Hi, next project: a humanoid promotional robot on wheels, with two arms, hands and a screen for a face. Showrooms, museums and colleges want something that greets people, waves, points and hands over a leaflet or a small bottle. We'd build 25 a year. It should sell for about 20,000 euros, so aim for 9,000 in parts and assembly, and I won't put more than 5,000 into tooling.

It works indoors on tiles and thin carpet. It has to get through a 760 mm doorway and turn on the spot in one, climb 1:12 ramps and do at least 0.5 m/s. The middle of its face should sit between 1.2 and 1.55 m up. Each hand carries 0.2 kg, at least 450 mm from the shoulder. Two people lift it into a van, so 55 kg at most. It runs four hours at an average of 100 W, on 24 V to suit our chargers. Customers bring their own mini PC: 117 x 112 x 51 mm, VESA 75 holes, 19 V. It must be easy to reach for service.

People will crowd it, children too. It should notice legs and the edge of a step before it gets there. I'd like it to stand a shove at the shoulder of a fifth of its weight. Nothing at the neck may open more than 8 mm, because of small fingers. Staff need one action that stops all movement at once, and after that one person must be able to push the robot out of the way.

---

## What the doorway, the ramp and the crowd ask

I plan on 45 kg, or 441 N. A fifth of that is an 88 N shove. With the shoulder 1,086 mm up, the robot tips at a share of its weight equal to the half-base divided by 1,086 mm. Ballast doesn't change that ratio; only a wider stance or a lower shoulder does. The doorway limits the first and the face height the second.

A 1:12 ramp takes 441/12 = 37 N. Four hours at 100 W is 400 Wh.

## Options weighed

| Choice | Taken | Alternative | Why it loses |
|---|---|---|---|
| Stance | four corner castors, two driven wheels between | three points filling the 760 mm circle, contacts 330 mm out | its nearest edge is 165 mm from the middle, against 172 mm from my smaller base |
| Driven wheels | sprung | fixed | at the foot of a ramp the castors lift them about 8 mm off the floor |
| Covers | sintered nylon | moulded | 31 nylon shapes at even 2,000 euros a mould is 62,000 |
| Shoulder pitch | geared hollow shaft | arm straight on the servo | the servo takes the bending, and no cable can pass |
| Hand | two geared jaws, one servo | separate fingers | more servos and tendons for a 0.2 kg load |

## Standing on castors, driving on springs

The castors sit 410 x 390 mm apart, close into the shell's corners. Trailing inward by 23 mm, they still stand 182 mm out sideways and 172 mm fore and aft.

Each 200 mm wheel rides on a trailing arm. Its spring gives about 35 N, which the levers (182/112) turn into 57 N at the tyre. The weight of arm, motor and wheel brings that to an estimated 105 N. The tyre can fall 9 mm and rise 13 mm; a ramp's foot or crest asks for about 195/2/12 = 8 mm.

The ramp needs 37/210 = 0.18 of friction and 1.8 N m per wheel. The gearmotor is rated at 8.6 N m. At 60 rpm the robot does 0.63 m/s. The motor's 0.3 N m brake holds 15 N m through the 50:1 gear. An Oldham coupling takes up the folded arm's errors, and two 6004 bearings carry the axle.

## A column that carries everything

Four 20 x 20 aluminium profiles stand on a deck, and the deck stands on posts. The 88 N shove puts 88 x 0.766 = 67 N m into the column's foot. Shared by two pairs 100 mm apart, that is about 340 N per rail. Bolts pass right through the rails, so drilled holes set every height and nothing can slip. The covers carry no structure.

## Joints: what they need and what they get

The moving arm is estimated at 1.25 kg, centred 0.25 m out. Held level with its payload, it needs 1.25 x 9.81 x 0.25 + 0.2 x 9.81 x 0.50 = 4.0 N m. I count on 40% of stall torque as lasting.

| Axis | Needs, N m | Stall | Lasting |
|---|---|---|---|
| Shoulder pitch, geared 36:24 | 4.0 | 15.1 | 6.0 |
| Shoulder roll | 4.0 | 10.6 | 4.2 |
| Arm twist, elbow | 1.3 | 7.3 | 2.9 |
| Neck tilt (1.4 kg at 0.1 m) | 1.4 | 7.3 | 2.9 |
| Neck pan, geared 36:24 | friction only | 2.1 | 0.9 |
| Wrist (payload 50 mm off axis) | 0.1 | 1.5 | 0.6 |

Roll has almost no margin for long holds, so software brings the arms down between gestures.

Bearings keep most of the bending off the shoulder, twist and wrist servos: two 6805 on the pitch shaft, two 6800 in the yoke's cheeks, a 6003 at the twist and two flanged 6803 at the wrist. The elbow hangs on its servo's horn and idler. The pinion runs on its own needle bearing under the teeth. The neck pan reuses the shoulder's shaft, housing and gears.

The grip servo drives both jaws, so each pad presses with 0.6/(2 x 0.076) = 3.9 N. At a friction of 0.6, 0.2 kg needs 1.6 N.

## The gap at the neck

The head's foot is a ball of radius 62 mm about the tilt axis, in a collar cut to 65.5 mm. The 3.5 mm gap stays the same as the head turns and nods, except perhaps at full backward tilt, where the ball's foot comes up to the collar's front edge.

## Twenty-five a year

| Pieces | Material and process | What that asks of the shape |
|---|---|---|
| Base shell halves | ABS, vacuum formed and routed | draft, open underside |
| Hatch | infrared-passing acrylic, formed | a glued nylon frame takes its screws |
| Body covers, head, arm shells, jaws | PA12, sintered, mostly painted | 2.2 to 3 mm walls; play at spigots, as halves vary |
| Chassis plate, wheel arms, brackets | S235, laser cut, folded where needed, zinc plated | constant thickness |
| Deck, side plates, yokes | 6061, laser cut | flat, with tapped or reamed holes |
| Shelves, cover strips, neck fork | 5052, cut and folded | bend radius equal to thickness |
| Shafts, housings, posts | aluminium, turned; wheel axles C45 | round, few set-ups |
| Gears, pinions | brass C360, hobbed | one module, 1.5 |

Only the two shell halves and the hatch need forming tools. Servos, gearmotors, bearings, wheels, castors, battery, scanner and display are bought.

## Seeing, stopping and leads

A laser scanner looks through the hatch about 220 mm up, and six sonars cover the back. Contact strips lie behind the shell. Four drop sensors watch the floor 180 mm ahead of the castors; I estimate a stop in 140 mm.

The 24 V, 20 Ah battery holds 480 Wh. Two latching buttons in series, one on the belly and one on the back, both 836 mm up, each cut all 16 drives and close the wheel brakes. With the back one alone, anyone facing the robot would have to reach round it. A third button, on the back, frees the brakes while it is held, so the robot can be pushed.

The five servos that move with each arm hang on one chain of leads. It enters through the shoulder shaft's 16 mm bore and loops outside the elbow in spiral wrap. Display and camera leads pass the neck shaft.

## Building it and getting back in

The chassis comes first: wheel arms, castors, electronics, battery, posts and deck. The torso is built on the bench and bolted down as one module. Shell, head and covers follow, then the arms from the shoulder outward. The screws of the front and back covers enter from behind. With the backs of belt and skirt off, the shell's back comes off under the standing torso, and the battery can be taken out.

## Check

| Target | Verdict |
|---|---|
| Doorway and turn, 760 mm | met: 565 mm wide, sweeps 683 mm with arms hanging |
| Face 1.2 to 1.55 m | met: 1,385 mm |
| 55 kg | 45 kg estimated; to be weighed |
| 0.2 kg at 450 mm | met for a short reach: pads 498 mm out, roll at 4.0 of its 10.6 N m stall; not shown for long holds, where 4.0 of 4.2 N m rests on estimates, so weigh the arm and size the stronger roll drive (step 3 below) by it; the grip on a leaflet and a bottle to be tested |
| 0.5 m/s; 1:12 ramp | met: 0.63 m/s; ramp met by calculation, with 1.8 of 8.6 N m and 0.18 of friction, where rubber on dry tile gives 0.5 or more; to be driven, on thin carpet too |
| 4 h at 100 W, 24 V | met with a new battery: 432 of its 480 Wh, as a tenth stays in reserve for the brake release; **missed** once it has faded by 8%, so it must grow to 25 Ah, which still gives 432 Wh at 80% of its capacity, and room for that must be found. It has yet to be settled whether the chargers suit lithium iron phosphate and the socket's 5 A; they also need its plug |
| Mini PC | met: VESA 75 shelf, 19 V supply |
| PC easy to reach | **missed**: its sockets face forward, so both halves of the bib, chest and abdomen covers, held by ten screws, come off first |
| Legs and steps noticed | to be tested |
| Shove of 20% | **missed**: at most 16% fore and aft and 17% sideways, less what the lean on the sprung wheels and arms held forward take |
| Neck gap 8 mm | 3.5 mm round the ball, to be gauged at full backward tilt; **missed** under the chin, where a wider space narrows in a bow |
| One stop, then pushable | **missed** in part: either stop button cuts every drive and brakes the wheels, but a raised arm sinks; pushing with the release button held is to be tested |
| 25 a year, 9,000 and 5,000 euros | not costed: parts, assembly and forming tools must be priced before release; sintering, folding, shared neck and shoulder parts and only three forming tools serve it |

Filling the 760 mm circle would add about 27 mm to each half-base and still reach only some 18% fore and aft, so a wider base alone isn't enough. Its castors, 222 mm out, would also ask the tyres to fall 222/2/12 = 9.3 mm at a ramp's foot, and they have 9 mm. The far castors lift well before it goes over.

Other weak spots: the arms have no brakes and sink after a stop. The shoulder slot is open under a raised arm. Software must keep a full bow off the collar near the ends of the pan, and an inward-twisted hand off the belt and the front stop button.

## Next

None of these changes is in the model below yet. All five hold up its release, 1 to 4 because people could get hurt.

1. Lower the column until the face sits at 1,210 mm, and add anti-tip feet 250 mm out, just clear of a ramp's foot. With both arms held forward, which costs 2 x 4.0/441 = 18 mm, that gives at most (250 - 18)/(1,086 - 175) = 25%; work out what the lean takes until the feet touch, then set the sizes.
2. Close the space under the chin with a soft gaiter, and test that no finger can push it in. Its lower end needs a ring that turns with the head, as a pan of 75° each way would tear a fixed one.
3. Give each joint that sinks a brake that closes without power but yields to a firm push, and give roll a stronger drive to carry them. It has only 0.2 N m to spare, and 100 g at the elbow takes 0.1 x 9.81 x 0.24 = 0.24 N m.
4. Close the shoulder slot below a raised arm with pleated cloth, tested like the gaiter; a stiff shield would strike the yoke as the arm comes down.
5. Turn the PC's sockets to the back, behind a door in the abdomen cover; the buttons there must move. Put the PC on a tray that slides out through the door, which its screws under the shelf are too low for.

design.py (build123d, millimetres) builds the pieces and their assembly, and ends with product, the parts list, where each made piece names the folder of its shop programs. Its other words: bodies: what moves as one, the first standing still; joins: how the copies of a body hold; joints: a tree, each at 0 in the pose drawn; stops: copies that meet at the end of a range; couples: gears, screws, belts and cables; rolls: how it runs on the floor; springs: their two ends; cables: drawn only; order: each copy with the way it comes from, and how far; show: about six seconds of the product at work; along: threaded on before the wire is fixed; yearly: how many are made in a year; spec: the ratings, loads, sizes and flows of such a product; drives: what moves each axis; tools: tool points with their payload. Part 1 of 5:

FILE: design.py
"""Humanoid service robot: two-wheel chassis, column and torso, two five-axis arms with claws, and a pan-tilt head with a screen for a face."""

import math
from bisect import bisect
from collections import namedtuple
from functools import cache
from itertools import accumulate

from build123d import *


# ---- Pose, in degrees. The robot faces -y; side 1 is its left (+x), side -1 its right.
NAMES = {1: "left", -1: "right"}
PAN, TILT = -23, 23
ROLL = {1: 1, -1: -1}  # arm raised sideways
TWIST = {1: -12, -1: 0}  # forearm turned inward
ELBOW = {1: 20, -1: 20}
WRIST = {1: 20, -1: 28}  # hand turned outward

# ---- Fasteners. Screws that go into metal are set with medium thread locker
CLEAR = {2.5: 2.9, 3: 3.4, 4: 4.5, 5: 5.5, 6: 6.6}  # clearance holes
PITCH = {2.5: 0.45, 3: 0.5, 4: 0.7, 5: 0.8, 6: 1}
CAP_HEAD = {2.5: (4.5, 2), 3: (5.5, 2.5), 4: (7, 3), 5: (8.5, 4), 6: (10, 5)}  # ISO 4762: across, key
BUTTON_HEAD = {4: (7.6, 2.2, 2.5), 5: (9.5, 2.75, 3)}  # ISO 7380: across, high, key
PAN_HEAD = {2.9: (5.5, 2.4), 3.5: (6.6, 2.9)}  # thread-forming screws: across, high
PILOT = {2.9: 2.3, 3.5: 2.8}  # their holes in nylon
SUNK_HEAD = 2.24  # ISO 10642 head, in diameters
INSERT_D, INSERT_L = 5, 6  # M4 heat-set insert
Key = namedtuple("Key", "width sunk proud")  # DIN 6885: depth in the shaft, depth in the hub
KEY5, KEY6 = Key(5, 3, 2.3), Key(6, 3.5, 2.8)
CLIP_T, CLIP_SLOT, CLIP_GROOVE = 1.2, 1.3, {20: 19, 25: 23.9}  # DIN 471 circlips
LEAD_IN = 0.5
FOAM_T, FOAM_FITTED = 3, 2  # the beds of the face glass and the battery

# ---- Outer shapes. Rows: height, half width, front, back, fullness (2 an ellipse, 4 nearly square; front and back if they differ), shift along x, sag of the front.
WALL, SEAM, GAP = 3, 0.4, 3  # covers: wall, joint between two, room between two that move
BASE = ((24, 283, -271, 280, 4.5), (85, 280, -268, 276, 4.5), (135, 271, -262, 256, (4.4, 4)), (190, 244, -244, 212, 3.8), (240, 208, -209, 173, 3.7),
        (280, 180, -168, 142, 3.7), (302, 163, -140, 121, 3.7), (314, 151, -121, 106, 3.7), (318, 140, -106, 94, 3.7))
BASE_RIM, BASE_TOP, BASE_WALL, BASE_SHEET, SHELL_HOLE = 30, 318, 4, 6, 6
SKIRT = ((296, 172, -149, 129, 4.6), (302, 169, -146, 127, 4.5), (335, 161, -137, 122, 3.8), (385, 151, -130, 118, 3.2), (460, 144, -124, 116, 2.9),
         (560, 142, -122, 116, 2.6), (640, 143, -123, 117, 2.4), (690, 144, -124, 118, 2.3))
SKIRT_HEM, SKIRT_TOP = 302, 681
BELT = ((595, 147, -128, 122, 2.4), (640, 148, -130, 123, 2.4), (680, 150, -133, 125, 2.3), (745, 156, -135, 129, 2.3))
BELT_TOP, BELT_FOOT, BELT_SAG = 737, 674, 50  # its edges at the hips, and how far they drop to the front
BELT_POINT_W, BELT_POINT_Z = 96, 604
ABDOMEN = ((655, 155, -133, 128, 2.3, 0, 0), (728, 155, -133, 128, 2.3, 0, 50), (742, 154, -132, 127, 2.3, 0, 50), (754, 146, -124, 120, 2.3, 0, 48),
           (770, 141, -118, 115, 2.4, 0, 44), (795, 145, -124, 119, 2.4, 0, 38), (819, 142, -118, 115, 2.4, 0, 33), (852, 148, -125, 120, 2.4, 0, 25),
           (884, 142, -119, 116, 2.4, 0, 12), (915, 140, -117, 114, 2.4, 0, 0))
ABDOMEN_TOP = 906
TORSO = ((885, 163, -130, 120, 3.2), (910, 169, -135, 123, 3.2), (955, 174, -141, 126, 3.2), (1000, 175, -142, 128, 3.2), (1045, 170, -135, 127, 3.1),
         (1090, 159, -121, 123, 3), (1125, 152, -107, 117, 2.9), (1162, 149, -89, 108, 2.7), (1180, 139, -81, 102, 2.5), (1194, 112, -76, 96, 2.3),
         (1208, 95, -73, 90, 2.1), (1240, 78, -70, 80, 2))
TORSO_FOOT, WAIST = 893, (144, -121, 118, 2.4)  # the lip that closes it round the abdomen
MIDRIFF = ((872, 148, -125, 100, 2.4), (900, 148, -127, 100, 2.4), (935, 148, -131, 100, 2.4), (965, 141, -124, 100, 2.4), (990, 128, -108, 100, 2.4))
MIDRIFF_EDGE, MIDRIFF_SAG = 904, 21
ARCH = ((146, 880), (141, 912), (106, 948), (70, 972))  # half of the hollow under the chest, as x, z
ARCH_ROUND = 4  # the blend along its edge
ARCH_BACK = ((-42, 908), (-66, 925))  # where the hollow's wall ends, as y, z; the slope blunts its ridge
CHEST_PANEL, CHEST_SUNK = ((82, 984), (104, 1008), (116, 1070)), 2.5  # half of the shallow panel under the bib
FLANK_X, FLANK_Z, FLANK_LEAN = 132, 1065, 7  # the plane between chest and side panel: a point on it, degrees
BIB_EDGE = ((0, 1030), (60, 1033), (111, 1053), (140, 1085), (153, 1112), (185, 1128))  # half of it, as x, z
BIB_PROUD, BIB_LAP, BIB_ROUND = 4, 8, 2
COLLAR_Z, COLLAR_R, COLLAR_LEAN = 1196, 420, 14  # the dish round the neck: its height on the axis, radius, forward lean
SCOOP_R, SCOOP_ROUND, SCOOP_RISE, SCOOP_LEAN = 88, 30, 35, 21  # the hollow in the dish's front: a ring that leans further
HATCH_FRONT, HATCH_BACK, HATCH_W, HATCH_TOP_W, HATCH_R, HATCH_TOP_R, HATCH_GAP = -247, -140, 320, 284, 48, 10, 1  # it tips out from under the skirt's hem
HATCH_SLOPE, HATCH_SEAT = 43, (-219, 189)  # the plane of its brackets: degrees; y, z of the lower screws
HATCH_X, HATCH_SPLAY, HATCH_PITCH = 116, 14, 100  # its screws: across, less below and more above, and along the slope
HATCH_BOSS, HATCH_HOLE, HATCH_RIM_FOOT = 15, 9, 174  # the frame behind it
HATCH_WINDOW, HATCH_WINDOW_R = ((120, -5), (139, 32), (128, 106), (80, 113)), 8  # half of the frame's opening, across and along the slope; it runs square through the wall

# ---- Head, about the tilt axis
NECK_Z, NECK_BALL, NECK_RIM, NECK_BORE = 1205, 62, -40, 90  # the ball keeps the collar shut to a finger over the whole tilt
HEAD = ((-52, 34, -34, 34, 2), (-42, 46, -46, 46, 2), (-30, 54, -54, 54, 2), (-15, 60, -60, 60, 2), (0, 62, -62, 62, 2), (19, 60, -61, 58, 2),
        (32, 61, -81, 53, 2), (47, 69, -105, 51, (2.3, 2)),
        (71, 80, -115, 50, (2.8, 2.1)), (118, 94, -118, 62, (3.2, 2.2)), (177, 106, -119, 82, (3.2, 2.2)), (221, 104, -121, 83, (3.2, 2.2)),
        (257, 89, -119, 67, (3.3, 2.2)), (284, 63, -97, 38, (2.6, 2.1)), (296, 32, -60, 5, 2.1), (300, 6, -33, -20, 2))
HEAD_WALL, HEAD_SPLIT = 2.5, -10
HEAD_SCREWS, HEAD_SPIGOT, HEAD_PLAY = ((62, 100), (80, 215)), (7.5, 2), 0.7  # x and z, both sides; spigots there line the halves up
FACE_W, FACE_H, FACE_Z, FACE_Y, FACE_BEVEL = 100, 164, 180, -103, 20  # window; y of the glass; degrees
GLASS_W, GLASS_H, GLASS_T, GLASS_ROOM, GLASS_DROP = 104, 180, 1.5, 1.2, 6
PANEL_W, PANEL_H, PANEL_T, PANEL_DROP = 100, 165, 5, 11
CAMERA_W, CAMERA_H, CAMERA_T, CAMERA_Z, CAMERA_BASE = 75, 10, 5, 77, 55  # a stereo camera, which sees desk tops and what lies under the scanner's plane
CLAMP_PITCH, CLAMP_W, CLAMP_Z = 120, 12, (135, 215)  # bars that hold the display

# ---- Bus servos. Horn toward +z, tail toward +x; faces and sides: x of the M2.5 holes there
Servo = namedtuple("Servo", "width nose tail depth faces sides")
BIG = Servo(34, 14, 44.5, 41, (18, 41), (12, 36))
SMALL = Servo(28, 14, 33, 34, (20, 29.5), (10, 26))
HORN_D, HORN_PROUD, HORN_SUNK, HORN_PCD, HORN_PILOT, HORN_RECESS, HORN_HOLE = 26, 2, 3, 22, 8, 1.8, 30
PILOT_D, FLANGE_D = HORN_PILOT - 0.06, HORN_HOLE - 1  # of what sits on a horn
SIDE_PITCH, FACE_INSET, SERVO_THREAD = 16, 3.5, 5
SPAN = BIG.depth + 2 * HORN_PROUD  # over horn and idler
FORK_PLAY, FORK_WEB, FORK_LEAD = 0.4, 3, (1, 3)  # a fork is clamped to the horn by its web and floats on the idler's side; its lead-in, wide and long
BUS_PLUG, SOCKET_SUNK, CENTRE_THREAD = (10, 6, 8), 4, 7  # an angled plug stands 4 out of its socket; the M3 hole in horn and idler
LATCH_W, LATCH_BARB, LATCH_AT, LATCH_T, LATCH_L = 4, 0.4, 2, 0.8, 7  # the plug's latch: a barb on a springy wall

# ---- Geared hollow-shaft drive of both shoulders and the neck, along z from its plate's outer face
DRIVE_PLATE, DRIVE_OUT = 4, 56
MODULE, PINION_TEETH, GEAR_TEETH, BACKLASH = 1.5, 24, 36, 0.1
GEAR_FRONT, GEAR_BACK, GEAR_HUB = -8, -18, 28.5
CENTRES = MODULE * (PINION_TEETH + GEAR_TEETH) / 2
Bearing = namedtuple("Bearing", "bore ring outside width")
B6805, B6004, B6003, B6803, B6800 = Bearing(25, 28.8, 37, 7), Bearing(20, 27, 42, 12), Bearing(17, 22.8, 35, 10), Bearing(17, 19.9, 26, 5), Bearing(10, 12.9, 19, 5)
SEAT_TIGHT, JOURNAL_TIGHT, NYLON_TIGHT = 0.02, 0.01, 0.08  # on the diameter: N7 seats, k5 journals, a seat in nylon
# Of a pair of bearings, one is pressed into the housing and one onto the shaft. The other ring of each slides, and a spacer backs the inner rings, so no press goes through the balls
SEAT_SLIP, JOURNAL_SLIP, SEAT_FLOAT, SPACER_PLAY = 0.02, 0.02, 0.2, 0.1  # G7 seats, g6 journals; how far the sliding outer ring stands off its shoulder; a spacer on its shaft
BOND_PLAY, PRINT_PLAY = 0.03, 0.2  # a bearing that is glued on its journal or in its seat; a sintered socket
HOUSING_L, HOUSING_D, HOUSING_BORE, HOUSING_FLANGE, HOUSING_FLANGE_T, HOUSING_PCD = 38, 44, 34, 60, 5, 53
SPIGOT_D, SPIGOT_L, SPIGOT_ROOM = 42, 3.5, 0.2
SHAFT_BORE, SHAFT_END, SHAFT_FLANGE, SHAFT_FLANGE_T, SHAFT_PCD, SHAFT_PILOT, SHAFT_PILOT_L = 16, -22, 44, 8, 34, 22, 2
SHAFT_KEY_L, SHAFT_KEY_Z = 12, -11  # a small key, for the shaft is hollow
SHAFT_DOWEL, SHAFT_DOWEL_AT = (4, 12), 135  # in the flange, between two screws; it takes the torque
SHOULDER_LEADS, NECK_LEADS = (CENTRES + 26, 30), (CENTRES, 46)  # holes for the servo's leads, on both sides of it
# A pin in the bridge carries the pinion on an HK0810 needle bearing, right under its teeth. Teeth and needles are greased
NEEDLES, NEEDLE_D, NEEDLE_COUNT, NEEDLE_SEAT = Bearing(8, 11, 12, 10), 1.5, 15, 13
BRIDGE_T, BRIDGE_SPACER, BRIDGE_PIN, BRIDGE_DOWEL, DOWEL_SLIP = 6, (4.3, 8, 20), (8, 24), (6, 30), 0.02
BRIDGE_PIN_SEAT = BRIDGE_PIN[0] - 0.03  # a press fit
BRIDGE_EDGE, BRIDGE_HOLLOW = ((57, 16), (62, 21), (62, 30), (50, 36), (22, 36)), 29  # half of its outline, which leaves the servo's screws free; the room round the shaft's cables
BRIDGE_SCREWS, BRIDGE_DOWELS = [(x, side * y) for x, y in ((27, 26), (55, 24)) for side in (-1, 1)], [(41, side * 28) for side in (-1, 1)]
BRIDGE_SLOT = 7  # the first dowel locates the bridge; the second only clocks it, in a slot of this length
# A pin in the gear meets the bridge's horns just past each end of the range. The servo thus turns 285 degrees at most, and its encoder's reading never repeats
END_PIN, END_R, END_SWING, END_HOLES = (6, 20), 19.5, 95, {1: 120, -1: 240}  # a hole for each sense of turning
PITCH_RANGE, PAN_RANGE, NECK_CLOCK = [-30, 150], 75, 60  # the neck's shaft is turned on by 60, so that it takes the shoulders' gear

# ---- Arm, about the shoulder's centre, x outward
SHOULDER_X, SHOULDER_Z = 205, 1086
CAP_R, CAP_DEEP, CAP_FLAT, CAP_WALL = 76, 66, -45, 2.5
CROWN_W, CROWN_T, CROWN_END, CROWN_ROOM = 56, 4, 32, 0.6  # the grey band between the caps, and its room to each, so that they seat on the cheeks
CROWN_SCREWS, CROWN_BOSS = [(x, 49.3) for x in (-16, 6)], 8
# The yoke is a box of four plates round the roll servo. Its cheeks carry the arm on two ball bearings, and the servo gives only torque
YOKE_T, YOKE_W, YOKE_H, YOKE_SCREWS, YOKE_THREAD = 8, 64, 70, (-24, 24), 12
YOKE_BORE, YOKE_BUSH_L = SHAFT_PILOT + 0.3, YOKE_T - SHAFT_PILOT_L  # the shaft's pilot enters from one side, a cable bush from the other
HANGER_FOOT, HANGER_KNEE, HANGER_TOP, HANGER_SCREWS = 6, 18, 48, (23, 43)  # the wall that holds the servo; the links swing up to its knee
TENON_L, TENON_ROOM, TENON_PLAY = 5.5, 12, 0.2  # a tenon between each pair of screws is shorter than their pitch by its room
CHEEK_T, CHEEK_R, CHEEK_EDGE = 6, 57.5, ((CAP_FLAT, -50), (-20, -50), (14, -14), (30, 14), (30, 60), (CAP_FLAT, 60))
SHIELD_IN, SHIELD_T, SHIELD_TOP, SHIELD_SCREWS = 5, 2.2, 33, ((7, -58), (7, -68))  # closes the slot that the arm swings through
CAP_POST_X, CAP_POST_Z, CAP_POST_D = -27, 40, 9
SLEEVE = ((-196, 31, -28, 28, 2.4, 4), (-182, 34, -32, 32, 2.4, 7), (-153, 38, -37, 37, 2.4, 11), (-120, 42, -41, 41, 2.4, 15), (-85, 44, -43, 43, 2.4, 18),
          (-50, 45, -43, 43, 2.4, 20), (-25, 45, -42, 42, 2.4, 21))
SLEEVE_END, SLEEVE_WALL, SLEEVE_SCREWS, SLEEVE_LUG = -190, 2.5, ((4, -21.5), (4, 21.5)), 7
SLEEVE_ROUND, SLEEVE_LIP, SLEEVE_VENT, SLEEVE_VENT_Z = 4, 0.5, 4, -173  # the radii of its lower and upper edge; the small hole in its inner side
LOOP_D, LOOP_HOLE, LOOP_OUT, LOOP_IN = 10, 13, (36, 0, -181), (29, 0, -40)
LINK_T, LINK_R = 2.5, 16
TWIST_FACE, TWIST_TUBE, TWIST_BORE, TWIST_FLOOR = -129, 42, 31, 10
STUB_FLATS, STUB_SOCKET, STUB_FLANGE, STUB_PILOT = 11, 10, 3, 1.5
UPPER_ARM, FORK_W, FORK_FRONT, FORK_BACK, FORK_R, FORK_SLOT, FORK_ROUND = 238, 64, 23, 26, 19, 36, 34.5
FOREARM = ((-116, 35, -33, 33, 2.6), (-95, 35, -33, 33, 2.6), (-60, 33, -30, 30, 2.7), (-34, 30, -27, 27, 3), (-22, 27, -24, 24, 3.2), (-16, 25, -22, 22, 3.2))
FOREARM_TOP, FOREARM_END, FOREARM_WALL, FOREARM_BEVEL, KNUCKLE_R = -22, -109, 2.5, 25, 30
SPINE_T, SPINE_END, SPINE_WINDOW, SPINE_WAY = 7, -41, (12, 14), (9, 4)  # the plate behind the elbow servo, with room for its plug and lead
BOSS_R, BOSS_X, BOSS_Z = 30, 21, -77  # the dome over the wrist servo's tail
# Two flanged bearings carry the hand, in a bored nose of the forearm's back half that reaches into the palm. A cross disc passes the servo's torque and nothing else
WRIST_FACE, WRIST_BEARINGS, WRIST_FLANGE, WRIST_CABLE_R = -92, (-102, -129), (28, 1.1), 22  # the bearings' outer faces; their flanges, across and thick
WRIST_BOW = (14, -27, -95)  # the hand's lead keeps its slack for the wrist's turn in a bow inside the forearm's front
NOSE_D, NOSE_ROOM, NOSE_RIBS, NOSE_RIB_R = 34, 0.3, (30, 70, 110), 16
CROSS_D, CROSS_T, CROSS_FLOAT, CROSS_PLAY, CROSS_SLIDE = 29, 6, 0.25, 0.05, 1  # it takes up 1 of offset each way
TONGUE_W, TONGUE_H, DOG = 6, 3, (2.7, 5, 3)  # the shaft's tongue lies in its groove, and two sleeves on the horn in its slots
FOREARM_SCREWS, FOREARM_SPIGOT, FOREARM_PLAY = ((-23, -80), (0, -51)), (6.5, 2), 0.45  # x and z; spigots there line the halves up
PALM = ((-96, 32.6, -38, 38, 6), (-72, 32.6, -38, 38, 6), (-42, 32.6, -38, 38, 5), (-18, 32.3, -35, 35, 3.4), (0, 30.5, -30, 30, 2.5))
PALM_FLATS, PALM_SEAM, PALM_SEAM_W, PALM_SEAM_DEEP = 64, -17, 1, 1.2  # its flat sides; the seam under its cuff is a groove
CUFF_SLOT = (14, 2.5)  # in that seam, at the front
PALM_TOP, PALM_ROOF, PALM_WINDOW, PALM_R = FOREARM_END - GAP, 5, -47, 17
BELL_BORE, BELL_D, BELL_WEB, BELL_GRIP = NOSE_D + 2, 41, 16, 5  # the cup round the forearm's nose, its webs to the sides, and the nylon under its screw
JAW_Y, JAW_Z, JAW_TEETH, JAW_SECTOR, EAR_T, EAR_R, JAW_PLAY, JAW_PIN = 18, -72, 24, 52, 5, 14, 0.5, 6
JAW = ((-179, 11, -4, -0.3, 3), (-173, 21, -13, -0.3, 3), (-160, 27, -26, -2, 3.2), (-138, 30, -39, -6, 3.4), (-110, 31, -46, -6, 3.6), (-84, 31, -47, -3, 3.8))
JAW_WALL = 2.2
PAD_W, PAD_L, PAD_T, PAD_Z = 20, 40, 2, -148  # rubber on the inside of each jaw

# ---- Chassis. It stands on four castors; the drive wheels are sprung between them
PLATE_Z, PLATE_T, PLATE_GAP, PLATE_Y = 70, 6, 5, (BASE[1][2] + BASE[1][3]) / 2  # its edge backs the shell all round; y of its middle
EDGE_T, EDGE_H, EDGE_END = 4, 5, 26  # contact strips on that edge. The shell gives under a shin or a shoe and presses them, and the controller sets the brakes
FLOOR_Z = PLATE_Z + PLATE_T
WHEEL_D, WHEEL_W, TRACK, WHEEL_HUB = 200, 40, 400, (202, 228)
BRACKET_T, BRACKET_W, BRACKET_IN, BRACKET_OUT, BRACKET_TOP, HUB_PLATE_TOP = 4, 90, 112, 172, 153, 134
# Bracket and hub plate form a trailing arm. It presses its tyre down with 105 N, and lets it fall by 9 and rise by 13; the foot or crest of a 1:12 ramp takes 7.6
SWING_X, SWING_Y, SWING_Z, SWING_RANGE = (BRACKET_IN + BRACKET_OUT) / 2, -112, 56, (-4.5, 7)
SWING_FLOOR, SWING_SIDE, SWING_TAIL, SWING_STOPS, SWING_PAD = 40, 58, 90, (-28, 52), 6  # the stops lie before and behind the pivot
LIP_END, LIP_SCREWS = -86, [(y, 51) for y in (-70, -25, 25, 70)]  # the bracket's floor and lip end behind the pivot block
Bush = namedtuple("Bush", "bore outside long flange thick")
PIVOT_D, PIVOT_PLAY, BLOCK_W, BLOCK_H, BLOCK_PITCH = 10, 0.3, 40, 25, (34, 28)
PIVOT_BUSH = Bush(PIVOT_D, 12, 10, 18, 1)
SPRING_Y, SPRING_D, SPRING_WIRE, SPRING_COILS, SPRING_FREE, SPRING_FITTED = 70, 30, 1.8, 6, 115, 70
SEAT_T, SEAT_H, PERCH_W, PERCH_Y, PERCH_SCREWS = 2, 8, 36, 102, [(x, 116) for x in (-10, 10)]
MOTOR_SQUARE, MOTOR_GEAR_L, MOTOR_L, MOTOR_RISE, MOTOR_PITCH, MOTOR_BOSS, MOTOR_SHAFT, MOTOR_SHAFT_L = 70, 45, 95, 15, 58, 30, 12, 27
MOTOR_D, BRAKE_D, BRAKE_L = 57, 48, 14
COUPLING_D, COUPLING_L, COUPLING_X = 40, 48, BRACKET_IN + 6  # an Oldham coupling: the folded arm leaves motor and axle up to 0.9 out of line, and it takes 2.5
AXLE_END, AXLE_D, AXLE_COLLAR, AXLE_KEYS, AXLE_KEY_L = 145, 15, 26, (155.5, 215), 16
HUB_L, HUB_D, HUB_BORE, HUB_FLANGE, HUB_FLANGE_T, HUB_PCD, HUB_SPIGOT = 28, 50, 37, 68, 6, 59, 48
AXLE_DRAW = BRACKET_OUT - AXLE_END + 1  # wheel, axle and housing come out sideways by this, then upward
WINDOWS = ((BRACKET_IN - MOTOR_GEAR_L - 3, BRACKET_IN, -40, 40), (BRACKET_IN - 2, BRACKET_OUT + 6, -54, SWING_TAIL + 6),
           (BRACKET_OUT + 4, (TRACK + WHEEL_W) / 2 + AXLE_DRAW + 1, -106, 106))  # in the plate, for gear head, bracket and wheel: from x, to x, from y, to y
CASTOR_D, CASTOR_W, CASTOR_PLATE, CASTOR_PLATE_T, CASTOR_FORK_T, CASTOR_PITCH, CASTOR_TRAIL, CASTOR_HUB = 50, 20, 60, 2.5, 2, 48, 23, 25
CASTOR_X, CASTOR_Y, ENDS = 205, 195, {-1: "front", 1: "rear"}  # as far into the shell's corners as they can swivel
CASTORS = {f"{name} {ENDS[end]} castor": (side * CASTOR_X, PLATE_Y + end * CASTOR_Y) for end in ENDS for side, name in NAMES.items()}
POST_D, POSTS = 16, [(x, y) for x in (-101, 101) for y in (-68, 68)]
DECK_W, DECK_L, DECK_R, DECK_Z = 248, 156, 28, BASE_TOP - BASE_WALL
SHELL_SCREWS = [(x, y) for x in (-114, 114) for y in (-28, 28)]
STAY_W, STAY_PITCH, STAY_LEAN, STAY_Z, STAY_FOOT = 40, 24, 5.5, 90, 25  # angles that tie the feet of both halves of the shell to the plate
MODULE_SCREWS, MODULE_DOWELS, LOOM_HOLE = [(x, y) for x in (-55, 55) for y in (-45, 45)], [(-70, 0), (70, 0)], 64
BATTERY_W, BATTERY_L, BATTERY_H, BATTERY_Y = 180, 110, 150, 112  # behind the axle it balances head and arms; it comes out with the shell's back off
TRAY_T, TRAY_LIP, STRAP_W, STRAP_SCREWS = 1.5, 25, 40, [(x, BATTERY_Y + y) for x in (-106, 106) for y in (-10, 10)]
HATCH_BRACKET_W, HATCH_BRACKET_Y, HATCH_FOOT_SCREWS = 24, -234, (-216, -200)
Unit = namedtuple("Unit", "long wide high pitch")  # a cased module with two M4 ears
DRIVER, CONVERTER, LOGIC_SUPPLY, CONTACTOR = Unit(80, 56, 28, 94), Unit(60, 56, 30, 74), Unit(46, 32, 18, 60), Unit(42, 40, 56, 56)
UNIT_EAR = 3
UNITS = (("Wheel driver", DRIVER, 180, 160, 0), ("Wheel driver", DRIVER, -180, 160, 0), ("Servo relay", CONTACTOR, 45, -95, 0),
         ("Computer converter", CONVERTER, -48, -95, 0), ("Logic converter", LOGIC_SUPPLY, -195, -145, 0), ("Contactor", CONTACTOR, 195, -145, 0))
BOARD_T, BOARD_LIFT, BOARD_INSET = 1.6, 8, 5
POWER_W, POWER_L, POWER_Y = 150, 110, -190
PEG_D, PEG_PITCH, PEG_OUT = 3, 12.3, 3  # the pegs of the contactor's plug, beside its pins
SCANNER_Y, SCANNER_Z, SCANNER_PITCH, SCANNER_D = -192, 196, 48, 36  # it looks through the hatch, over 170 degrees, at the height of shins and desk legs
SCANNER_SHELF_W, SCANNER_BAR_Z = 60, 148
# The drop sensors look through windows just over the rim, at the floor 180 ahead of the castors' contact and 30 outside their track; from 0.63 m/s the robot stops in 140
RANGER_X, RANGER_Y, RANGER_Z, RANGER_OUT, RANGER_DIP, RANGER_TOE, RANGER_PITCH = 158, 240, 60, 6, 25, 35, 26
RANGER_WINDOW, PANE_T, PANE_SUNK, PANE_PLAY = 27, 2, 0.6, 0.3  # black panes of the hatch's acrylic close the windows
RANGERS = [(side * RANGER_X, PLATE_Y + end * RANGER_Y) for end in ENDS for side in NAMES]
SONAR_Z, SONAR_ANGLES, SONAR_HOLE, SONAR_DEEP = 98, (-72, -45, -20, 20, 45, 72), 19, 20  # degrees from the back; they watch the half that the scanner can't see
CABLE_HOLE, BUSH_FLANGE = 16, 1.5  # the bushes pass a lead with its plug

# ---- Column and torso frame
RAIL, RAIL_X, RAIL_Y, RAIL_SLOT, RAIL_LIP, RAIL_DEEP, RAIL_CORE = 20, 90, 50, 5.2, 1.8, 6.35, 4.2
RAIL_FOOT, TOP_Z = DECK_Z + PLATE_T, 1112
RAILS = [(x, y) for x in (-RAIL_X, RAIL_X) for y in (-RAIL_Y, RAIL_Y)]
FRAME_X, FRAME_Y = RAIL_X + RAIL / 2, RAIL_Y + RAIL / 2
SHEET = 3  # folded aluminium, bent at a radius of its thickness
SIDE_FOOT, SIDE_SCREWS, FLANK_SCREWS = 985, (1000, 1070), ((34, 1057), (36, 1099))
STRIP_ENDS, STRIP_SCREWS, PILLAR_X, PILLAR_D, PILLAR_GRIP = (355, 978), (370, 665, 940), 122, 14, 7.5
SKIRT_SCREWS, BELT_SCREWS, ABDOMEN_SCREWS, CHEST_SCREWS = (385, 630), (708,), (790, 860), (925, 965)
PILLAR_SPIGOT, SEAM_PIN, SEAM_BOSS = (10, 3), (4, 5), (8, 12)  # across, long. The front's spigots pass the strip into the back's pillars
SKIRT_PINS, BIB_PINS, SPIGOT_PLAY = ((156, 330), (136.5, 510)), ((147.5, 1150),), 0.3  # x and z of pins in the long seams; the room at a spigot's end
COVER_PLAY, PIN_PLAY = 1, 1.2  # round the body covers' spigots and screws, and round their seam pins: two sintered halves differ by up to 1 in 370. They are set flush, then screwed tight
COLLAR_X, COLLAR_SCREW_Z, COLLAR_BRACKET_W, COLLAR_FOOT_SCREWS = 62, 1134, 24, (-16, -30)
SHELF_Z, SHELF_FLANGE, SHELF_SCREW, VESA = (750, 900), 28, -18, 75
RAIL_BOLTS = sorted([*STRIP_SCREWS, *SIDE_SCREWS, *(z + SHELF_SCREW for z in SHELF_Z)])  # M4 bolts through the rails set every height
TIE_HOLES, TIE_PITCH, TIE_D = 5, 14, 4.5
COMPUTER, PORT_PITCH, PORTS = (117, 112, 51), 17, ("19 V", "scanner", "controller", "camera", "video", "display")
CONTROL_W, CONTROL_L = 140, 110
NECK_FORK_W, NECK_FORK_R = 44, 19
NECK_BUSH = Bush(8, 10, 5.5, 15, 1)  # on the idler's side; its seat is reamed in line with the horn's pilot hole
STOP_AT, FRONT_STOP_AT, STOP_HOLE, STOP_PAD = (0, 122, 836), (0, -127, 836), 22.3, 62  # 22 mm stop buttons, on the back and on the belly
RELEASE_AT, RELEASE_HOLE, RELEASE_PAD = (0, 121, 784), 16.2, 30  # 16 mm button: while it is held the wheel brakes are off, and the robot can be pushed
SOCKET_AT, SOCKET_HOLE, SOCKET_PAD = (0, 123, 375), 16.2, 36  # GX16 charging socket
SWITCH_AT, SWITCH_HOLE, SWITCH_PAD, SWITCH_WELL = (-154, -66, 331), 12.2, 35, 24  # M12 toggle switch
SPEAKERS, SPEAKER_Y, SPEAKER_W, SPEAKER_PITCH = ((-36, 530), (36, 530)), 102, 52, 42
FAN_Y, FAN_Z, FAN_W, FAN_T, FAN_PITCH = 116, 975, 60, 15, 50
VENT_W, VENT_PITCH = 3, 6
MIC_Y, MIC_D, MIC_H = -132, 6, 2.7

LOW, HIGH = (Align.CENTER, Align.CENTER, Align.MIN), (Align.CENTER, Align.CENTER, Align.MAX)
FAR = 400  # past any cover
X, Y, Z = Vector(1, 0, 0), Vector(0, 1, 0), Vector(0, 0, 1)


# ======== Shapes that many pieces use

def facing(at, way):
    """The frame at a point whose z axis is way."""
    return Plane(Vector(at), z_dir=Vector(way)).location


def way_of(frame, way):
    """A direction of that frame, in the robot's."""
    return ((frame * Pos(way)).position - frame.position).normalized()


def block(x0, x1, y0, y1, z0, z1):
    return Solid.make_box(abs(x1 - x0), abs(y1 - y0), abs(z1 - z0), Plane((min(x0, x1), min(y0, y1), min(z0, z1))))


def rod(d, at, way, length):
    return Solid.make_cylinder(d / 2, length, Plane(Vector(at), z_dir=Vector(way)))


def grid(wide, long, x=0, y=0):
    return [(x + i * wide / 2, y + j * long / 2) for i in (-1, 1) for j in (-1, 1)]


def circle_of(pcd, start=45, count=4):
    return [(pcd / 2 * math.cos(a), pcd / 2 * math.sin(a)) for a in (math.radians(start + 360 * k / count) for k in range(count))]


def both_ways(half):
    """A half outline and its mirror image."""
    return [(-x, z) for x, z in half[::-1] if x] + list(half)


def turned(outline):
    """The solid of a closed outline of (radius, z) about z."""
    with BuildPart() as solid:
        with BuildSketch(Plane.XZ):
            Polygon(*outline, align=None)
        revolve(axis=Axis.Z)
    return solid.part


def peg(d, length):
    """A pin or spigot along z, with a lead-in at its end."""
    return turned([(0, 0), (d / 2, 0), (d / 2, length - LEAD_IN), (d / 2 - LEAD_IN, length), (0, length)])


def even(rows, count):
    """Rows at even steps along the profile, on curves that pass through the given ones and never overshoot them."""
    flat = [(*r[:4], *(r[4] if isinstance(r[4], tuple) else (r[4], r[4])), *(*r[5:], 0, 0)[:2]) for r in rows]
    steps = [math.hypot(b[0] - a[0], max(abs(v - u) for u, v in zip(a[1:4], b[1:4]))) for a, b in zip(flat, flat[1:])]
    rates = [[(v - u) / h for u, v in zip(a, b)] for a, b, h in zip(flat, flat[1:], steps)]
    slopes = [rates[0], *([2 * p * q / (p + q) if p * q > 0 else 0 for p, q in zip(a, b)] for a, b in zip(rates, rates[1:])), rates[-1]]
    run, out = [0, *accumulate(steps)], []
    for i in range(count):
        s = i * run[-1] / (count - 1)
        k = min(bisect(run, s), len(steps)) - 1
        t, h = (s - run[k]) / steps[k], steps[k]
        out.append([(1 + 2 * t) * (1 - t) ** 2 * a + t * (1 - t) ** 2 * h * p + t * t * (3 - 2 * t) * b + t * t * (t - 1) * h * q
                    for a, b, p, q in zip(flat[k], flat[k + 1], slopes[k], slopes[k + 1])])
    return out


def section(z, half, front, back, full_front, full_back, shift, sag, count=28):
    """Points round one row, from the middle of the back."""
    points = []
    for k in range(count):
        c, s = -math.sin(2 * math.pi * k / count), math.cos(2 * math.pi * k / count)
        n = full_back if s > 0 else full_front
        r = (abs(c) ** n + abs(s) ** n) ** (-1 / n)
        y = (front + back) / 2 + (back - front) / 2 * s * r
        points.append(Vector(shift + half * c * r, y, z - sag * (min(y, 0) / front) ** 2))
    return points


@cache
def skin(rows, inset=0):
    """The smooth solid through the rows, or the one that lies inset inside it."""
    net = [section(*row) for row in even(rows, 2 * len(rows) + 2)]
    wires = []
    for i, ring in enumerate(net):
        below, above = net[max(i - 1, 0)], net[min(i + 1, len(net) - 1)]
        normals = [(ring[(k + 1) % len(ring)] - ring[k - 1]).cross(above[k] - below[k]).normalized() for k in range(len(ring))]
        drop = inset * sum(n.Z for n in normals) / len(normals)
        points = [p - Z * drop - Vector(n.X, n.Y) * ((inset - drop * n.Z) / (1 - n.Z ** 2)) for p, n in zip(ring, normals)]
        wires.append(Wire([Edge.make_spline(points, periodic=True, parameters=list(range(len(points) + 1)))]))
    return Solid.make_loft(wires)


def above(level, sag, front):
    """All that lies above an edge which is level behind the hips and sags toward the front."""
    with BuildPart() as space:
        with BuildSketch(Plane.YZ):
            with BuildLine():
                drop = Bezier((0, level), (0.6 * front, level), (1.2 * front, level - 1.44 * sag))
                Polyline(drop @ 1, (1.2 * front, level + FAR), (FAR, level + FAR), (FAR, level), (0, level))
            make_face()
        extrude(amount=FAR, both=True)
    return space.part


def fold_runs(path, thick):
    """A folded sheet's middle line through the corners of path, bent at an inner radius of its thickness: its straight runs, as start and end."""
    corners = [Vector(*p) for p in path]
    ways = [(b - a).normalized() for a, b in zip(corners, corners[1:])]
    backs = [0, *(1.5 * thick * math.tan(math.radians(u.get_angle(v)) / 2) for u, v in zip(ways, ways[1:])), 0]
    return [(corners[k] + way * backs[k], corners[k + 1] - way * backs[k + 1]) for k, way in enumerate(ways)]


def folded(path, thick):
    """That sheet's cross-section."""
    runs, edges, ends = fold_runs(path, thick), [], []
    for side in (thick / 2, -thick / 2):
        lines = [(a + out, b + out) for a, b in runs for out in [Z.cross((b - a).normalized()) * side]]
        edges += [Edge.make_line(a, b) for a, b in lines]
        edges += [Edge.make_tangent_arc(b, b - a, c) for (a, b), (c, _) in zip(lines, lines[1:])]
        ends.append((lines[0][0], lines[-1][1]))
    face = Face(Wire(edges + [Edge.make_line(a, b) for a, b in zip(*ends)]))
    return face if face.normal_at().Z > 0 else -face


@cache
def gear_face(teeth, backlash=BACKLASH):
    """Involute teeth of 20 degrees, the first on +x."""
    pitch = MODULE * teeth / 2
    base, tip, root = pitch * math.cos(math.radians(20)), pitch + MODULE, pitch - 1.25 * MODULE
    involute = lambda r: math.tan(a := math.acos(min(base / r, 1))) - a
    half = lambda r: (math.pi * MODULE / 2 - backlash) / (2 * pitch) + involute(pitch) - involute(r)
    at = lambda r, a: Vector(r * math.cos(a), r * math.sin(a))
    start, step, edges = max(base, root + 0.4 * MODULE), 2 * math.pi / teeth, []
    foot = half(start) + 0.12 * MODULE / root
    for middle in (k * step for k in range(teeth)):
        for way in (-1, 1):
            edges.append(Edge.make_three_point_arc(*(at(r, middle + way * half(r)) for r in (start, (start + tip) / 2, tip))))
            edges.append(Edge.make_line(at(start, middle + way * half(start)), at(root, middle + way * foot)))
        edges.append(Edge.make_line(at(tip, middle - half(tip)), at(tip, middle + half(tip))))
        edges.append(Edge.make_line(at(root, middle + foot), at(root, middle + step - foot)))
    face = Face(Wire(edges))
    return face if face.normal_at().Z > 0 else -face


def stub_socket(at):
    """The hole with two flats that takes a stub shaft's end, downward from at, and the hole for its screw."""
    with BuildPart() as socket:
        with BuildSketch(Plane.XY.offset(at)):
            Circle((B6003.bore + PRINT_PLAY) / 2)
            Rectangle(STUB_FLATS + PRINT_PLAY, 2 * B6003.bore, mode=Mode.INTERSECT)
        extrude(amount=-STUB_SOCKET)
        with Locations((0, 0, at)):
            Cylinder(CLEAR[5] / 2, 2 * STUB_SOCKET, align=HIGH)
    return socket.part


def horn_slot(span, root, mouth):
    """The room between a fork's legs for a servo whose horn lies toward +x, from z = root to the lead-in at z = mouth."""
    (wide, long), way = FORK_LEAD, math.copysign(1, mouth - root)
    half = [(span / 2, root), (span / 2, mouth - way * long), (span / 2 + wide, mouth), (span / 2 + wide, mouth + way * long)]
    with BuildPart() as slot:
        with BuildSketch(Plane.XZ):
            Polygon(*half, *[(-x - FORK_PLAY, z) for x, z in half[::-1]], align=None)
        extrude(amount=FAR, both=True)
    return slot.part


# ======== Base shell and hatch

def hatch_plan(grow):
    with BuildSketch() as plan:
        Polygon((-HATCH_W / 2 - grow, HATCH_FRONT - grow), (HATCH_W / 2 + grow, HATCH_FRONT - grow), (HATCH_TOP_W / 2 + grow, HATCH_BACK + grow),
                (-HATCH_TOP_W / 2 - grow, HATCH_BACK + grow), align=None)
        fillet(plan.vertices().group_by(Axis.Y)[0], HATCH_R + grow)
        fillet(plan.vertices().group_by(Axis.Y)[-1], HATCH_TOP_R + max(grow, 0))
    return plan.sketch


def column_plan():
    with BuildSketch() as plan:
        RectangleRounded(2 * FRAME_X + 2 * GAP, 2 * FRAME_Y + 2 * GAP, 8)
    return plan.sketch


HATCH_PLANE = Plane((0, *HATCH_SEAT), x_dir=X, z_dir=(0, -math.sin(math.radians(HATCH_SLOPE)), math.cos(math.radians(HATCH_SLOPE))))
HATCH_SCREWS = [HATCH_PLANE.location * Pos(side * x, y) for side in (-1, 1) for x, y in ((HATCH_X - HATCH_SPLAY, 0), (HATCH_X + HATCH_SPLAY, HATCH_PITCH))]
# The frames of the stays lie on the shell's inside, with x outward; their screws bear on its outside
STAY_INSET = BASE_WALL + (STAY_Z - BASE[1][0]) * math.tan(math.radians(STAY_LEAN)) + 0.1
STAYS = [Location((x, y, STAY_Z), (0, 0, turn)) for x, y, turn in ((BASE[1][1] - STAY_INSET, 0, 0), (STAY_INSET - BASE[1][1], 0, 180))]
STAY_SEATS = [Location((0, side * STAY_PITCH / 2, 0), (0, 90 - STAY_LEAN, 0)) for side in (-1, 1)]
STAY_SCREWS = [stay * seat * Pos(0, 0, BASE_WALL + 0.1) for stay in STAYS for seat in STAY_SEATS]


def on_base(start, way):
    """The frame, with its z axis outward, where a ray from inside leaves the base's skin."""
    return facing(*max(skin(BASE).find_intersection_points(Axis(start, way)), key=lambda hit: (hit[0] - start).dot(way)))


RANGER_FRAMES = [Location((x, y, 0), (0, 0, 180 * (y > 0) - math.copysign(RANGER_TOE, x * y))) for x, y in RANGERS]  # each looks toward its -y
RANGER_SEAT = Location((0, -RANGER_OUT, RANGER_Z), (90 + RANGER_DIP, 0, 0))
SONARS = [on_base(Vector(0, PLATE_Y, SONAR_Z), Y.rotate(Axis.Z, angle)) for angle in SONAR_ANGLES]
PANES = [on_base((frame * RANGER_SEAT).position, way_of(frame * RANGER_SEAT, Z)) for frame in RANGER_FRAMES]
# The holes that are drilled square to the shell's wall, as frame and diameter
SHELL_HOLES = [(at, d) for frames, d in ((STAY_SCREWS, CLEAR[4]), (SONARS, SONAR_HOLE), (PANES, RANGER_WINDOW)) for at in frames]


def base_room():
    with BuildPart() as room:
        add(skin(BASE, BASE_WALL))
        split(bisect_by=Plane.XY.offset(DECK_Z), keep=Keep.BOTTOM)
    return room.part


def make_base_shell(side):
    """The front (side -1) or back (1) half."""
    with BuildPart() as shell:
        add(skin(BASE))
        split(bisect_by=Plane.XY.offset(BASE_RIM))
        add(base_room(), mode=Mode.SUBTRACT)
        split(bisect_by=Plane((0, side * SEAM / 2, 0), z_dir=Y * side))
        if side < 0:
            extrude(hatch_plan(HATCH_GAP), amount=FAR, dir=Z, mode=Mode.SUBTRACT)
        extrude(column_plan(), amount=FAR, mode=Mode.SUBTRACT)
        with Locations(*[(x, y, BASE_TOP) for x, y in SHELL_SCREWS]):
            Hole(SHELL_HOLE / 2, 10)
        for at, d in SHELL_HOLES:
            with Locations(at):
                Hole(d / 2, 10)
    return shell.part


def make_sensor_window():
    """Black like the shell, and clear to a drop sensor's infrared beam"""
    with BuildPart() as pane:
        Cylinder((RANGER_WINDOW - PANE_PLAY) / 2, PANE_T, align=LOW)
    return pane.part


def make_hatch():
    """Black to the eye, and clear to the scanner's infrared beam."""
    with BuildPart() as hatch:
        extrude(hatch_plan(0).moved(Pos(0, 0, 100)), amount=FAR, dir=Z)
        add(skin(BASE), mode=Mode.INTERSECT)
        add(base_room(), mode=Mode.SUBTRACT)
        with Locations(*HATCH_SCREWS):
            Hole(HATCH_HOLE / 2, 2 * HATCH_BOSS)
    return hatch.part


def make_hatch_frame():
    """Glued behind the hatch; the screws bear on its bosses, not on the acrylic."""
    with BuildPart() as frame:
        extrude(hatch_plan(-1).moved(Pos(0, 0, HATCH_RIM_FOOT)), amount=FAR, dir=Z)
        with BuildSketch(HATCH_PLANE) as window:
            Polygon(*both_ways(HATCH_WINDOW), align=None)
            fillet(window.vertices(), HATCH_WINDOW_R)
        extrude(amount=FAR, both=True, mode=Mode.SUBTRACT)
        add(skin(BASE, BASE_WALL + WALL), mode=Mode.SUBTRACT)
        with Locations(*HATCH_SCREWS):
            Cylinder(7, 2 * HATCH_BOSS, align=LOW)
        add(base_room(), mode=Mode.INTERSECT)
        with Locations(*HATCH_SCREWS):
            Hole(CLEAR[4] / 2, HATCH_BOSS)
            with Locations((0, 0, HATCH_BOSS)):
                Cylinder(HATCH_HOLE / 2 - 0.2, 20, align=LOW, mode=Mode.SUBTRACT)
    return frame.part


# ======== Body covers. Each is a front and a back half; screws from behind clamp both to the strips on the column

def pillar_spots(heights, x=PILLAR_X):
    return [(side * x, z) for z in heights for side in (-1, 1)]


def half_cover(outer, inner, side, spots, ribbed=True, pins=()):
    """The front (side -1) or back (1) half of what lies between two solids, with its screw pillars and the pins that keep its seams flush."""
    (spigot, reach), pins = PILLAR_SPIGOT, [facing((way * x, side * SEAM / 2, z), Y) for x, z in pins for way in (-1, 1)]
    with BuildPart() as room:
        add(inner)
        for x, z in spots:
            add(rod(PILLAR_D, (x, side * SHEET / 2, z), Y * side, FAR), mode=Mode.SUBTRACT)
            if ribbed:
                add(block(x, math.copysign(FAR, x), side * SHEET, side * FAR, z - 1.2, z + 1.2), mode=Mode.SUBTRACT)
        for at in pins:
            add(rod(SEAM_BOSS[0], at.position - Y * side, Y * side, SEAM_BOSS[1]), mode=Mode.SUBTRACT)
    with BuildPart() as cover:
        add(outer)
        split(bisect_by=Plane((0, side * SEAM / 2, 0), z_dir=Y * side))
        add(room.part, mode=Mode.SUBTRACT)
        with Locations(*[facing((x, side * SHEET / 2, z), Y) for x, z in spots]):
            if side > 0:
                Hole((spigot + COVER_PLAY) / 2, reach + SPIGOT_PLAY)
                Hole((4 + COVER_PLAY) / 2, PILLAR_GRIP)
                with Locations((0, 0, PILLAR_GRIP)):
                    Cylinder(4.4, FAR, align=LOW, mode=Mode.SUBTRACT)
            else:
                add(peg(spigot, SHEET + reach))
                with Locations((0, 0, SHEET + reach)):
                    Hole(INSERT_D / 2, INSERT_L + 2)
        for at in pins:
            with Locations(at):
                if side > 0:
                    Hole((SEAM_PIN[0] + PIN_PLAY) / 2, SEAM_PIN[1] + 1)
                else:
                    add(peg(*SEAM_PIN))
    return cover.part


def with_pad(cover, at, way, across, hole, deep):
    """The cover with a flat round panel whose face is at the point, for a switch or socket."""
    with BuildPart() as padded:
        add(cover)
        with Locations(facing(at, way)):
            Cylinder(across / 2, deep, align=HIGH)
            Hole(hole / 2, deep)
            with Locations((0, 0, -WALL)):
                Cylinder(across / 2 - 2, 2 * deep, align=HIGH, mode=Mode.SUBTRACT)
    return padded.part


def vent(x, z, across):
    """Slots through the back that fill a circle."""
    with BuildSketch(Plane((x, 0, z), x_dir=X, z_dir=Y)) as slots:
        rows = int(across / VENT_PITCH)
        for k in range(rows):
            up = (k - (rows - 1) / 2) * VENT_PITCH
            with Locations((0, up)):
                SlotOverall(math.sqrt(across ** 2 - 4 * up ** 2), VENT_W)
    return slots.sketch


@cache
def skirt_body():
    with BuildPart() as body:
        add(skin(SKIRT))
        add(block(-FAR, FAR, -FAR, FAR, SKIRT_HEM, SKIRT_TOP), mode=Mode.INTERSECT)
    return body.part


def make_skirt_front():
    with BuildPart() as room:
        add(skin(SKIRT, WALL))
        add(rod(SWITCH_PAD, Vector(SWITCH_AT) + X * WALL, -X, FAR), mode=Mode.SUBTRACT)
    with BuildPart() as skirt:
        add(half_cover(skirt_body(), room.part, -1, pillar_spots(SKIRT_SCREWS), pins=SKIRT_PINS))
        with Locations(facing(SWITCH_AT, -X)):  # the switch stands in a shallow well
            Hole(SWITCH_HOLE / 2, WALL)
            Cylinder(SWITCH_WELL / 2, FAR, align=LOW, mode=Mode.SUBTRACT)
    return skirt.part

def make_skirt_back():
    bosses = [(x, SPEAKER_Y, z) for at in SPEAKERS for x, z in grid(SPEAKER_PITCH, SPEAKER_PITCH, *at)]
    with BuildPart() as room:
        add(skin(SKIRT, WALL))
        with Locations(*[facing(at, Y) for at in bosses]):
            Cylinder(3.5, 30, align=LOW, mode=Mode.SUBTRACT)
    with BuildPart() as skirt:
        add(with_pad(half_cover(skirt_body(), room.part, 1, pillar_spots(SKIRT_SCREWS), pins=SKIRT_PINS), SOCKET_AT, Y, SOCKET_PAD, SOCKET_HOLE, 9))
        with Locations(*[facing(at, Y) for at in bosses]):
            Hole(PILOT[2.9] / 2, 7.6)
        for x, z in SPEAKERS:
            extrude(vent(x, z, SPEAKER_PITCH + 2), amount=FAR, dir=Y, mode=Mode.SUBTRACT)
    return skirt.part


@cache
def belt_body():
    front = BELT[-1][2]
    with BuildPart() as band:
        with BuildSketch(Plane.XZ):  # the point
            rise = BELT_FOOT - BELT_SAG - BELT_POINT_Z
            Polygon((0, BELT_POINT_Z), (BELT_POINT_W * 0.75, BELT_POINT_Z + 1.9 * rise), (-BELT_POINT_W * 0.75, BELT_POINT_Z + 1.9 * rise), align=None)
        extrude(amount=FAR)
        add(above(BELT_FOOT, BELT_SAG, front))
        add(above(BELT_TOP, BELT_SAG, front), mode=Mode.SUBTRACT)
        add(skin(BELT), mode=Mode.INTERSECT)
    return band.part


def make_belt(side):
    return half_cover(belt_body(), skin(BELT, WALL), side, pillar_spots(BELT_SCREWS))


@cache
def abdomen_body():
    with BuildPart() as body:
        add(above(BELT_TOP + SEAM, BELT_SAG, BELT[-1][2]))
        split(bisect_by=Plane.XY.offset(ABDOMEN_TOP), keep=Keep.BOTTOM)
        add(skin(ABDOMEN), mode=Mode.INTERSECT)
    return body.part


def make_abdomen_front():
    return with_pad(half_cover(abdomen_body(), skin(ABDOMEN, WALL), -1, pillar_spots(ABDOMEN_SCREWS)), FRONT_STOP_AT, -Y, STOP_PAD, STOP_HOLE, 13)


def make_abdomen_back():
    cover = with_pad(half_cover(abdomen_body(), skin(ABDOMEN, WALL), 1, pillar_spots(ABDOMEN_SCREWS)), STOP_AT, Y, STOP_PAD, STOP_HOLE, 13)
    return with_pad(cover, RELEASE_AT, Y, RELEASE_PAD, RELEASE_HOLE, 9)


def under_bib(rise):
    """All that lies above the bib's edge, raised by rise."""
    with BuildPart() as space:
        with BuildSketch(Plane.XZ):
            with BuildLine():
                edge = Spline(*[(x * (1 - rise / FAR), z + rise) for x, z in both_ways(BIB_EDGE)])
                Polyline(edge @ 1, edge @ 1 + Y * FAR, edge @ 0 + Y * FAR, edge @ 0)
            make_face()
        extrude(amount=FAR, both=True)
    return space.part


def flank_plane(side, shift):
    lean = math.radians(FLANK_LEAN)
    return Plane((side * (FLANK_X + shift), 0, FLANK_Z), z_dir=(side * math.cos(lean), 0, math.sin(lean)))


@cache
def torso_body():
    with BuildPart() as body:
        add(skin(TORSO))
        split(bisect_by=Plane.XY.offset(TORSO_FOOT))
        add(under_bib(BIB_LAP), mode=Mode.SUBTRACT)
    return body.part


@cache
def torso_middle():
    with BuildPart() as body:
        add(torso_body())
        for side in (-1, 1):
            split(bisect_by=flank_plane(side, -SEAM / 2), keep=Keep.BOTTOM)
    return body.part


@cache
def torso_room():
    ring = section(TORSO_FOOT - 1, *WAIST, WAIST[-1], 0, 0)
    with BuildPart() as lip:
        add(block(-FAR, FAR, -FAR, FAR, 0, TORSO_FOOT + WALL))
        extrude(Face(Wire([Edge.make_spline(ring, periodic=True)])), amount=2 * WALL, dir=Z, mode=Mode.SUBTRACT)
    with BuildPart() as room:
        add(skin(TORSO, WALL))
        add(lip.part, mode=Mode.SUBTRACT)
    return room.part


def arch(grow):
    with BuildPart() as hollow:
        with BuildSketch(Plane.XZ) as outline:
            corners = [(x + grow, z + grow) for x, z in ARCH]
            Polygon(*corners, *[(-x, z) for x, z in corners[::-1]], align=None)
            fillet(outline.vertices().filter_by_position(Axis.Y, ARCH[1][1] - 1, ARCH[-1][1] + grow + 1), 30 + grow)
        extrude(amount=FAR)
    return hollow.part


def chest_panel(grow):
    with BuildPart() as panel:
        with BuildSketch(Plane.XZ) as outline:
            Polygon(*both_ways(CHEST_PANEL), align=None)
            fillet(outline.vertices().filter_by_position(Axis.Y, 0, CHEST_PANEL[1][1] + 1), 14)
            if grow:
                offset(amount=grow)
        extrude(amount=FAR)
        add(skin(TORSO, CHEST_SUNK + grow), mode=Mode.SUBTRACT)
    return panel.part


def make_chest():
    with BuildPart() as midriff:
        add(skin(MIDRIFF))
        add(above(MIDRIFF_EDGE, MIDRIFF_SAG, MIDRIFF[0][2]), mode=Mode.INTERSECT)
    with BuildPart() as outer:
        add(torso_middle())
        add(chest_panel(0), mode=Mode.SUBTRACT)
        add(arch(0) - midriff.part, mode=Mode.SUBTRACT)
        fillet(outer.edges(Select.NEW).filter_by_position(Axis.Z, TORSO_FOOT + 1, ARCH[-1][1] + 1), ARCH_ROUND)
        add(midriff.part & block(-ARCH[2][0], ARCH[2][0], -FAR, 0, 0, TORSO_FOOT))
    with BuildPart() as inner:
        add(torso_room())
        add(chest_panel(WALL), mode=Mode.SUBTRACT)
        add(arch(WALL), mode=Mode.SUBTRACT)
        add(skin(MIDRIFF, WALL))
        with BuildSketch(Plane.YZ):
            Polygon((0, TORSO_FOOT + WALL), (0, ARCH[2][1]), *ARCH_BACK[::-1], (ARCH_BACK[0][0], TORSO_FOOT + WALL), align=None)
        extrude(amount=ARCH[0][0] + WALL, both=True)
    with BuildPart() as chest:
        add(half_cover(outer.part, inner.part, -1, pillar_spots(CHEST_SCREWS), ribbed=False))
        with Locations((0, MIC_Y, ARCH[-1][1])):  # sound way to the microphone
            Hole(1, WALL + 1)
    return chest.part


def make_back_cover():
    bosses = [facing((x, FAN_Y, z), Y) for x, z in grid(FAN_PITCH, FAN_PITCH, 0, FAN_Z)]
    with BuildPart() as room:
        add(torso_room())
        with Locations(*bosses):
            Cylinder(4.2, 30, align=LOW, mode=Mode.SUBTRACT)
    with BuildPart() as cover:
        add(half_cover(torso_middle(), room.part, 1, pillar_spots(CHEST_SCREWS), ribbed=False))
        with Locations(*bosses):
            Hole(PILOT[3.5] / 2, 8)
        extrude(vent(0, FAN_Z, FAN_W - 4), amount=FAR, dir=Y, mode=Mode.SUBTRACT)
    return cover.part


def shoulder_socket(grow):
    with BuildPart() as socket:
        with Locations(Location((SHOULDER_X, 0, SHOULDER_Z), (0, 90, 0))):
            Sphere(CAP_R + GAP + grow)
        add(rod(2 * (CAP_R - 5 + grow), (SHOULDER_X, -FAR, SHOULDER_Z), Y, 2 * FAR))  # the caps' way in
        split(bisect_by=Plane.YZ.offset(SHOULDER_X + CAP_FLAT - GAP - grow))
    return socket.part


FLANK_SEAT, FLANK_GRIP = FRAME_X + DRIVE_PLATE, 6
FLANK_SPOTS = [(side * y, z) for y, z in FLANK_SCREWS for side in (-1, 1)]


def make_side_panel(side):
    seats = [facing((FLANK_SEAT, y, z), X) for y, z in FLANK_SPOTS]
    with BuildPart() as room:
        add(torso_room())
        add(shoulder_socket(WALL), mode=Mode.SUBTRACT)
    with BuildPart() as panel:
        add(torso_body())
        split(bisect_by=flank_plane(1, SEAM / 2))
        add(shoulder_socket(0), mode=Mode.SUBTRACT)
        add(room.part, mode=Mode.SUBTRACT)
        with Locations(*seats):  # screw tubes, behind the shoulder cap
            Cylinder(6, SHOULDER_X + CAP_FLAT - GAP - FLANK_SEAT - 0.5, align=LOW)
            Hole(CLEAR[4] / 2, FLANK_GRIP)
            with Locations((0, 0, FLANK_GRIP)):
                Cylinder(4.2, FAR, align=LOW, mode=Mode.SUBTRACT)
        add(rod(SHAFT_FLANGE + 2 * GAP, (FLANK_SEAT, 0, SHOULDER_Z), X, FAR), mode=Mode.SUBTRACT)
        if side < 0:
            mirror(about=Plane.YZ, mode=Mode.REPLACE)
    return panel.part


def collar_dish(grow):
    with BuildPart() as dish:
        with Locations(Location((0, 0, COLLAR_Z), (COLLAR_LEAN, 0, 0)) * Location((0, 0, COLLAR_R), (0, 90, 0))):
            Sphere(COLLAR_R + grow, rotation=(0, 0, 180))
        with Locations(Location((0, 0, COLLAR_Z), (SCOOP_LEAN, 0, 0)) * Location((0, 0, SCOOP_RISE), (0, 0, 90))):
            Torus(SCOOP_R, SCOOP_ROUND + grow)
    return dish.part


@cache
def bib_bodies():
    with BuildPart() as outer:
        add(skin(TORSO, -BIB_PROUD))
        add(under_bib(0), mode=Mode.INTERSECT)
        fillet(outer.edges(Select.NEW), BIB_ROUND)
        add(collar_dish(0), mode=Mode.SUBTRACT)
        with Locations((0, 0, NECK_Z)):
            Sphere(NECK_BALL + GAP + 0.5, mode=Mode.SUBTRACT)
    with BuildPart() as inner:
        add(skin(TORSO, WALL - BIB_PROUD))
        add(collar_dish(WALL), mode=Mode.SUBTRACT)
    return outer.part, inner.part


def make_bib(side):
    return half_cover(*bib_bodies(), side, pillar_spots([COLLAR_SCREW_Z], COLLAR_X), ribbed=False, pins=BIB_PINS)


# ======== Head and neck: one shell in two halves, whose foot is a ball about the tilt axis

HEAD_SPOTS = [(side * x, z) for x, z in HEAD_SCREWS for side in (-1, 1)]
CLAMP_SPOTS = [(side * CLAMP_PITCH / 2, z) for z in CLAMP_Z for side in (-1, 1)]
CLAMP_Y = FACE_Y + GLASS_T + PANEL_T
TILT_SCREWS = [(side * SIDE_PITCH / 2, z) for z in BIG.sides for side in (-1, 1)]
SHELL_GRIP = 4  # nylon under a screw's head


def head_half(room, side):
    with BuildPart() as hollow:
        add(room)
        for x, z in HEAD_SPOTS:
            add(rod(11, (x, HEAD_SPLIT, z), Y * side, FAR), mode=Mode.SUBTRACT)
    with BuildPart() as half:
        add(skin(HEAD))
        add(block(-FAR, FAR, HEAD_SPLIT, side * FAR, NECK_RIM, FAR), mode=Mode.INTERSECT)
        add(hollow.part, mode=Mode.SUBTRACT)
        add(rod(NECK_BORE, (0, 0, NECK_RIM), Z, 10), mode=Mode.SUBTRACT)
    return half.part


def make_head_front():
    window, bed = (Plane((0, FACE_Y, z), x_dir=X, z_dir=-Y) for z in (FACE_Z, FACE_Z - GLASS_DROP))
    with BuildPart() as room:
        add(skin(HEAD, HEAD_WALL))
        with BuildSketch(bed.offset(-GLASS_T - 2)):  # frame round the glass
            RectangleRounded(GLASS_W + 16, GLASS_H + 16, 6)
        extrude(amount=40, mode=Mode.SUBTRACT)
        with Locations(*[facing((x, CLAMP_Y, z), -Y) for x, z in CLAMP_SPOTS]):
            Cylinder(4, 40, align=LOW, mode=Mode.SUBTRACT)
    with BuildPart() as head:
        add(head_half(room.part, -1))
        with BuildSketch(window):
            RectangleRounded(FACE_W, FACE_H, 2)
        extrude(amount=30, taper=-FACE_BEVEL, mode=Mode.SUBTRACT)
        with BuildSketch(bed.offset(FOAM_FITTED)):
            RectangleRounded(GLASS_W + 2 * GLASS_ROOM, GLASS_H + 2 * GLASS_ROOM, 5)
        extrude(amount=-20, mode=Mode.SUBTRACT)
        with Locations(*[facing((x, CLAMP_Y, z), Y) for x, z in CLAMP_SPOTS]):
            Hole(PILOT[2.9] / 2, 7.6)
        with Locations(*[facing((x, HEAD_SPLIT, z), Y) for x, z in HEAD_SPOTS]):
            Hole((HEAD_SPIGOT[0] + HEAD_PLAY) / 2, HEAD_SPIGOT[1] + SPIGOT_PLAY)
            Hole(PILOT[3.5] / 2, 14)
    return head.part
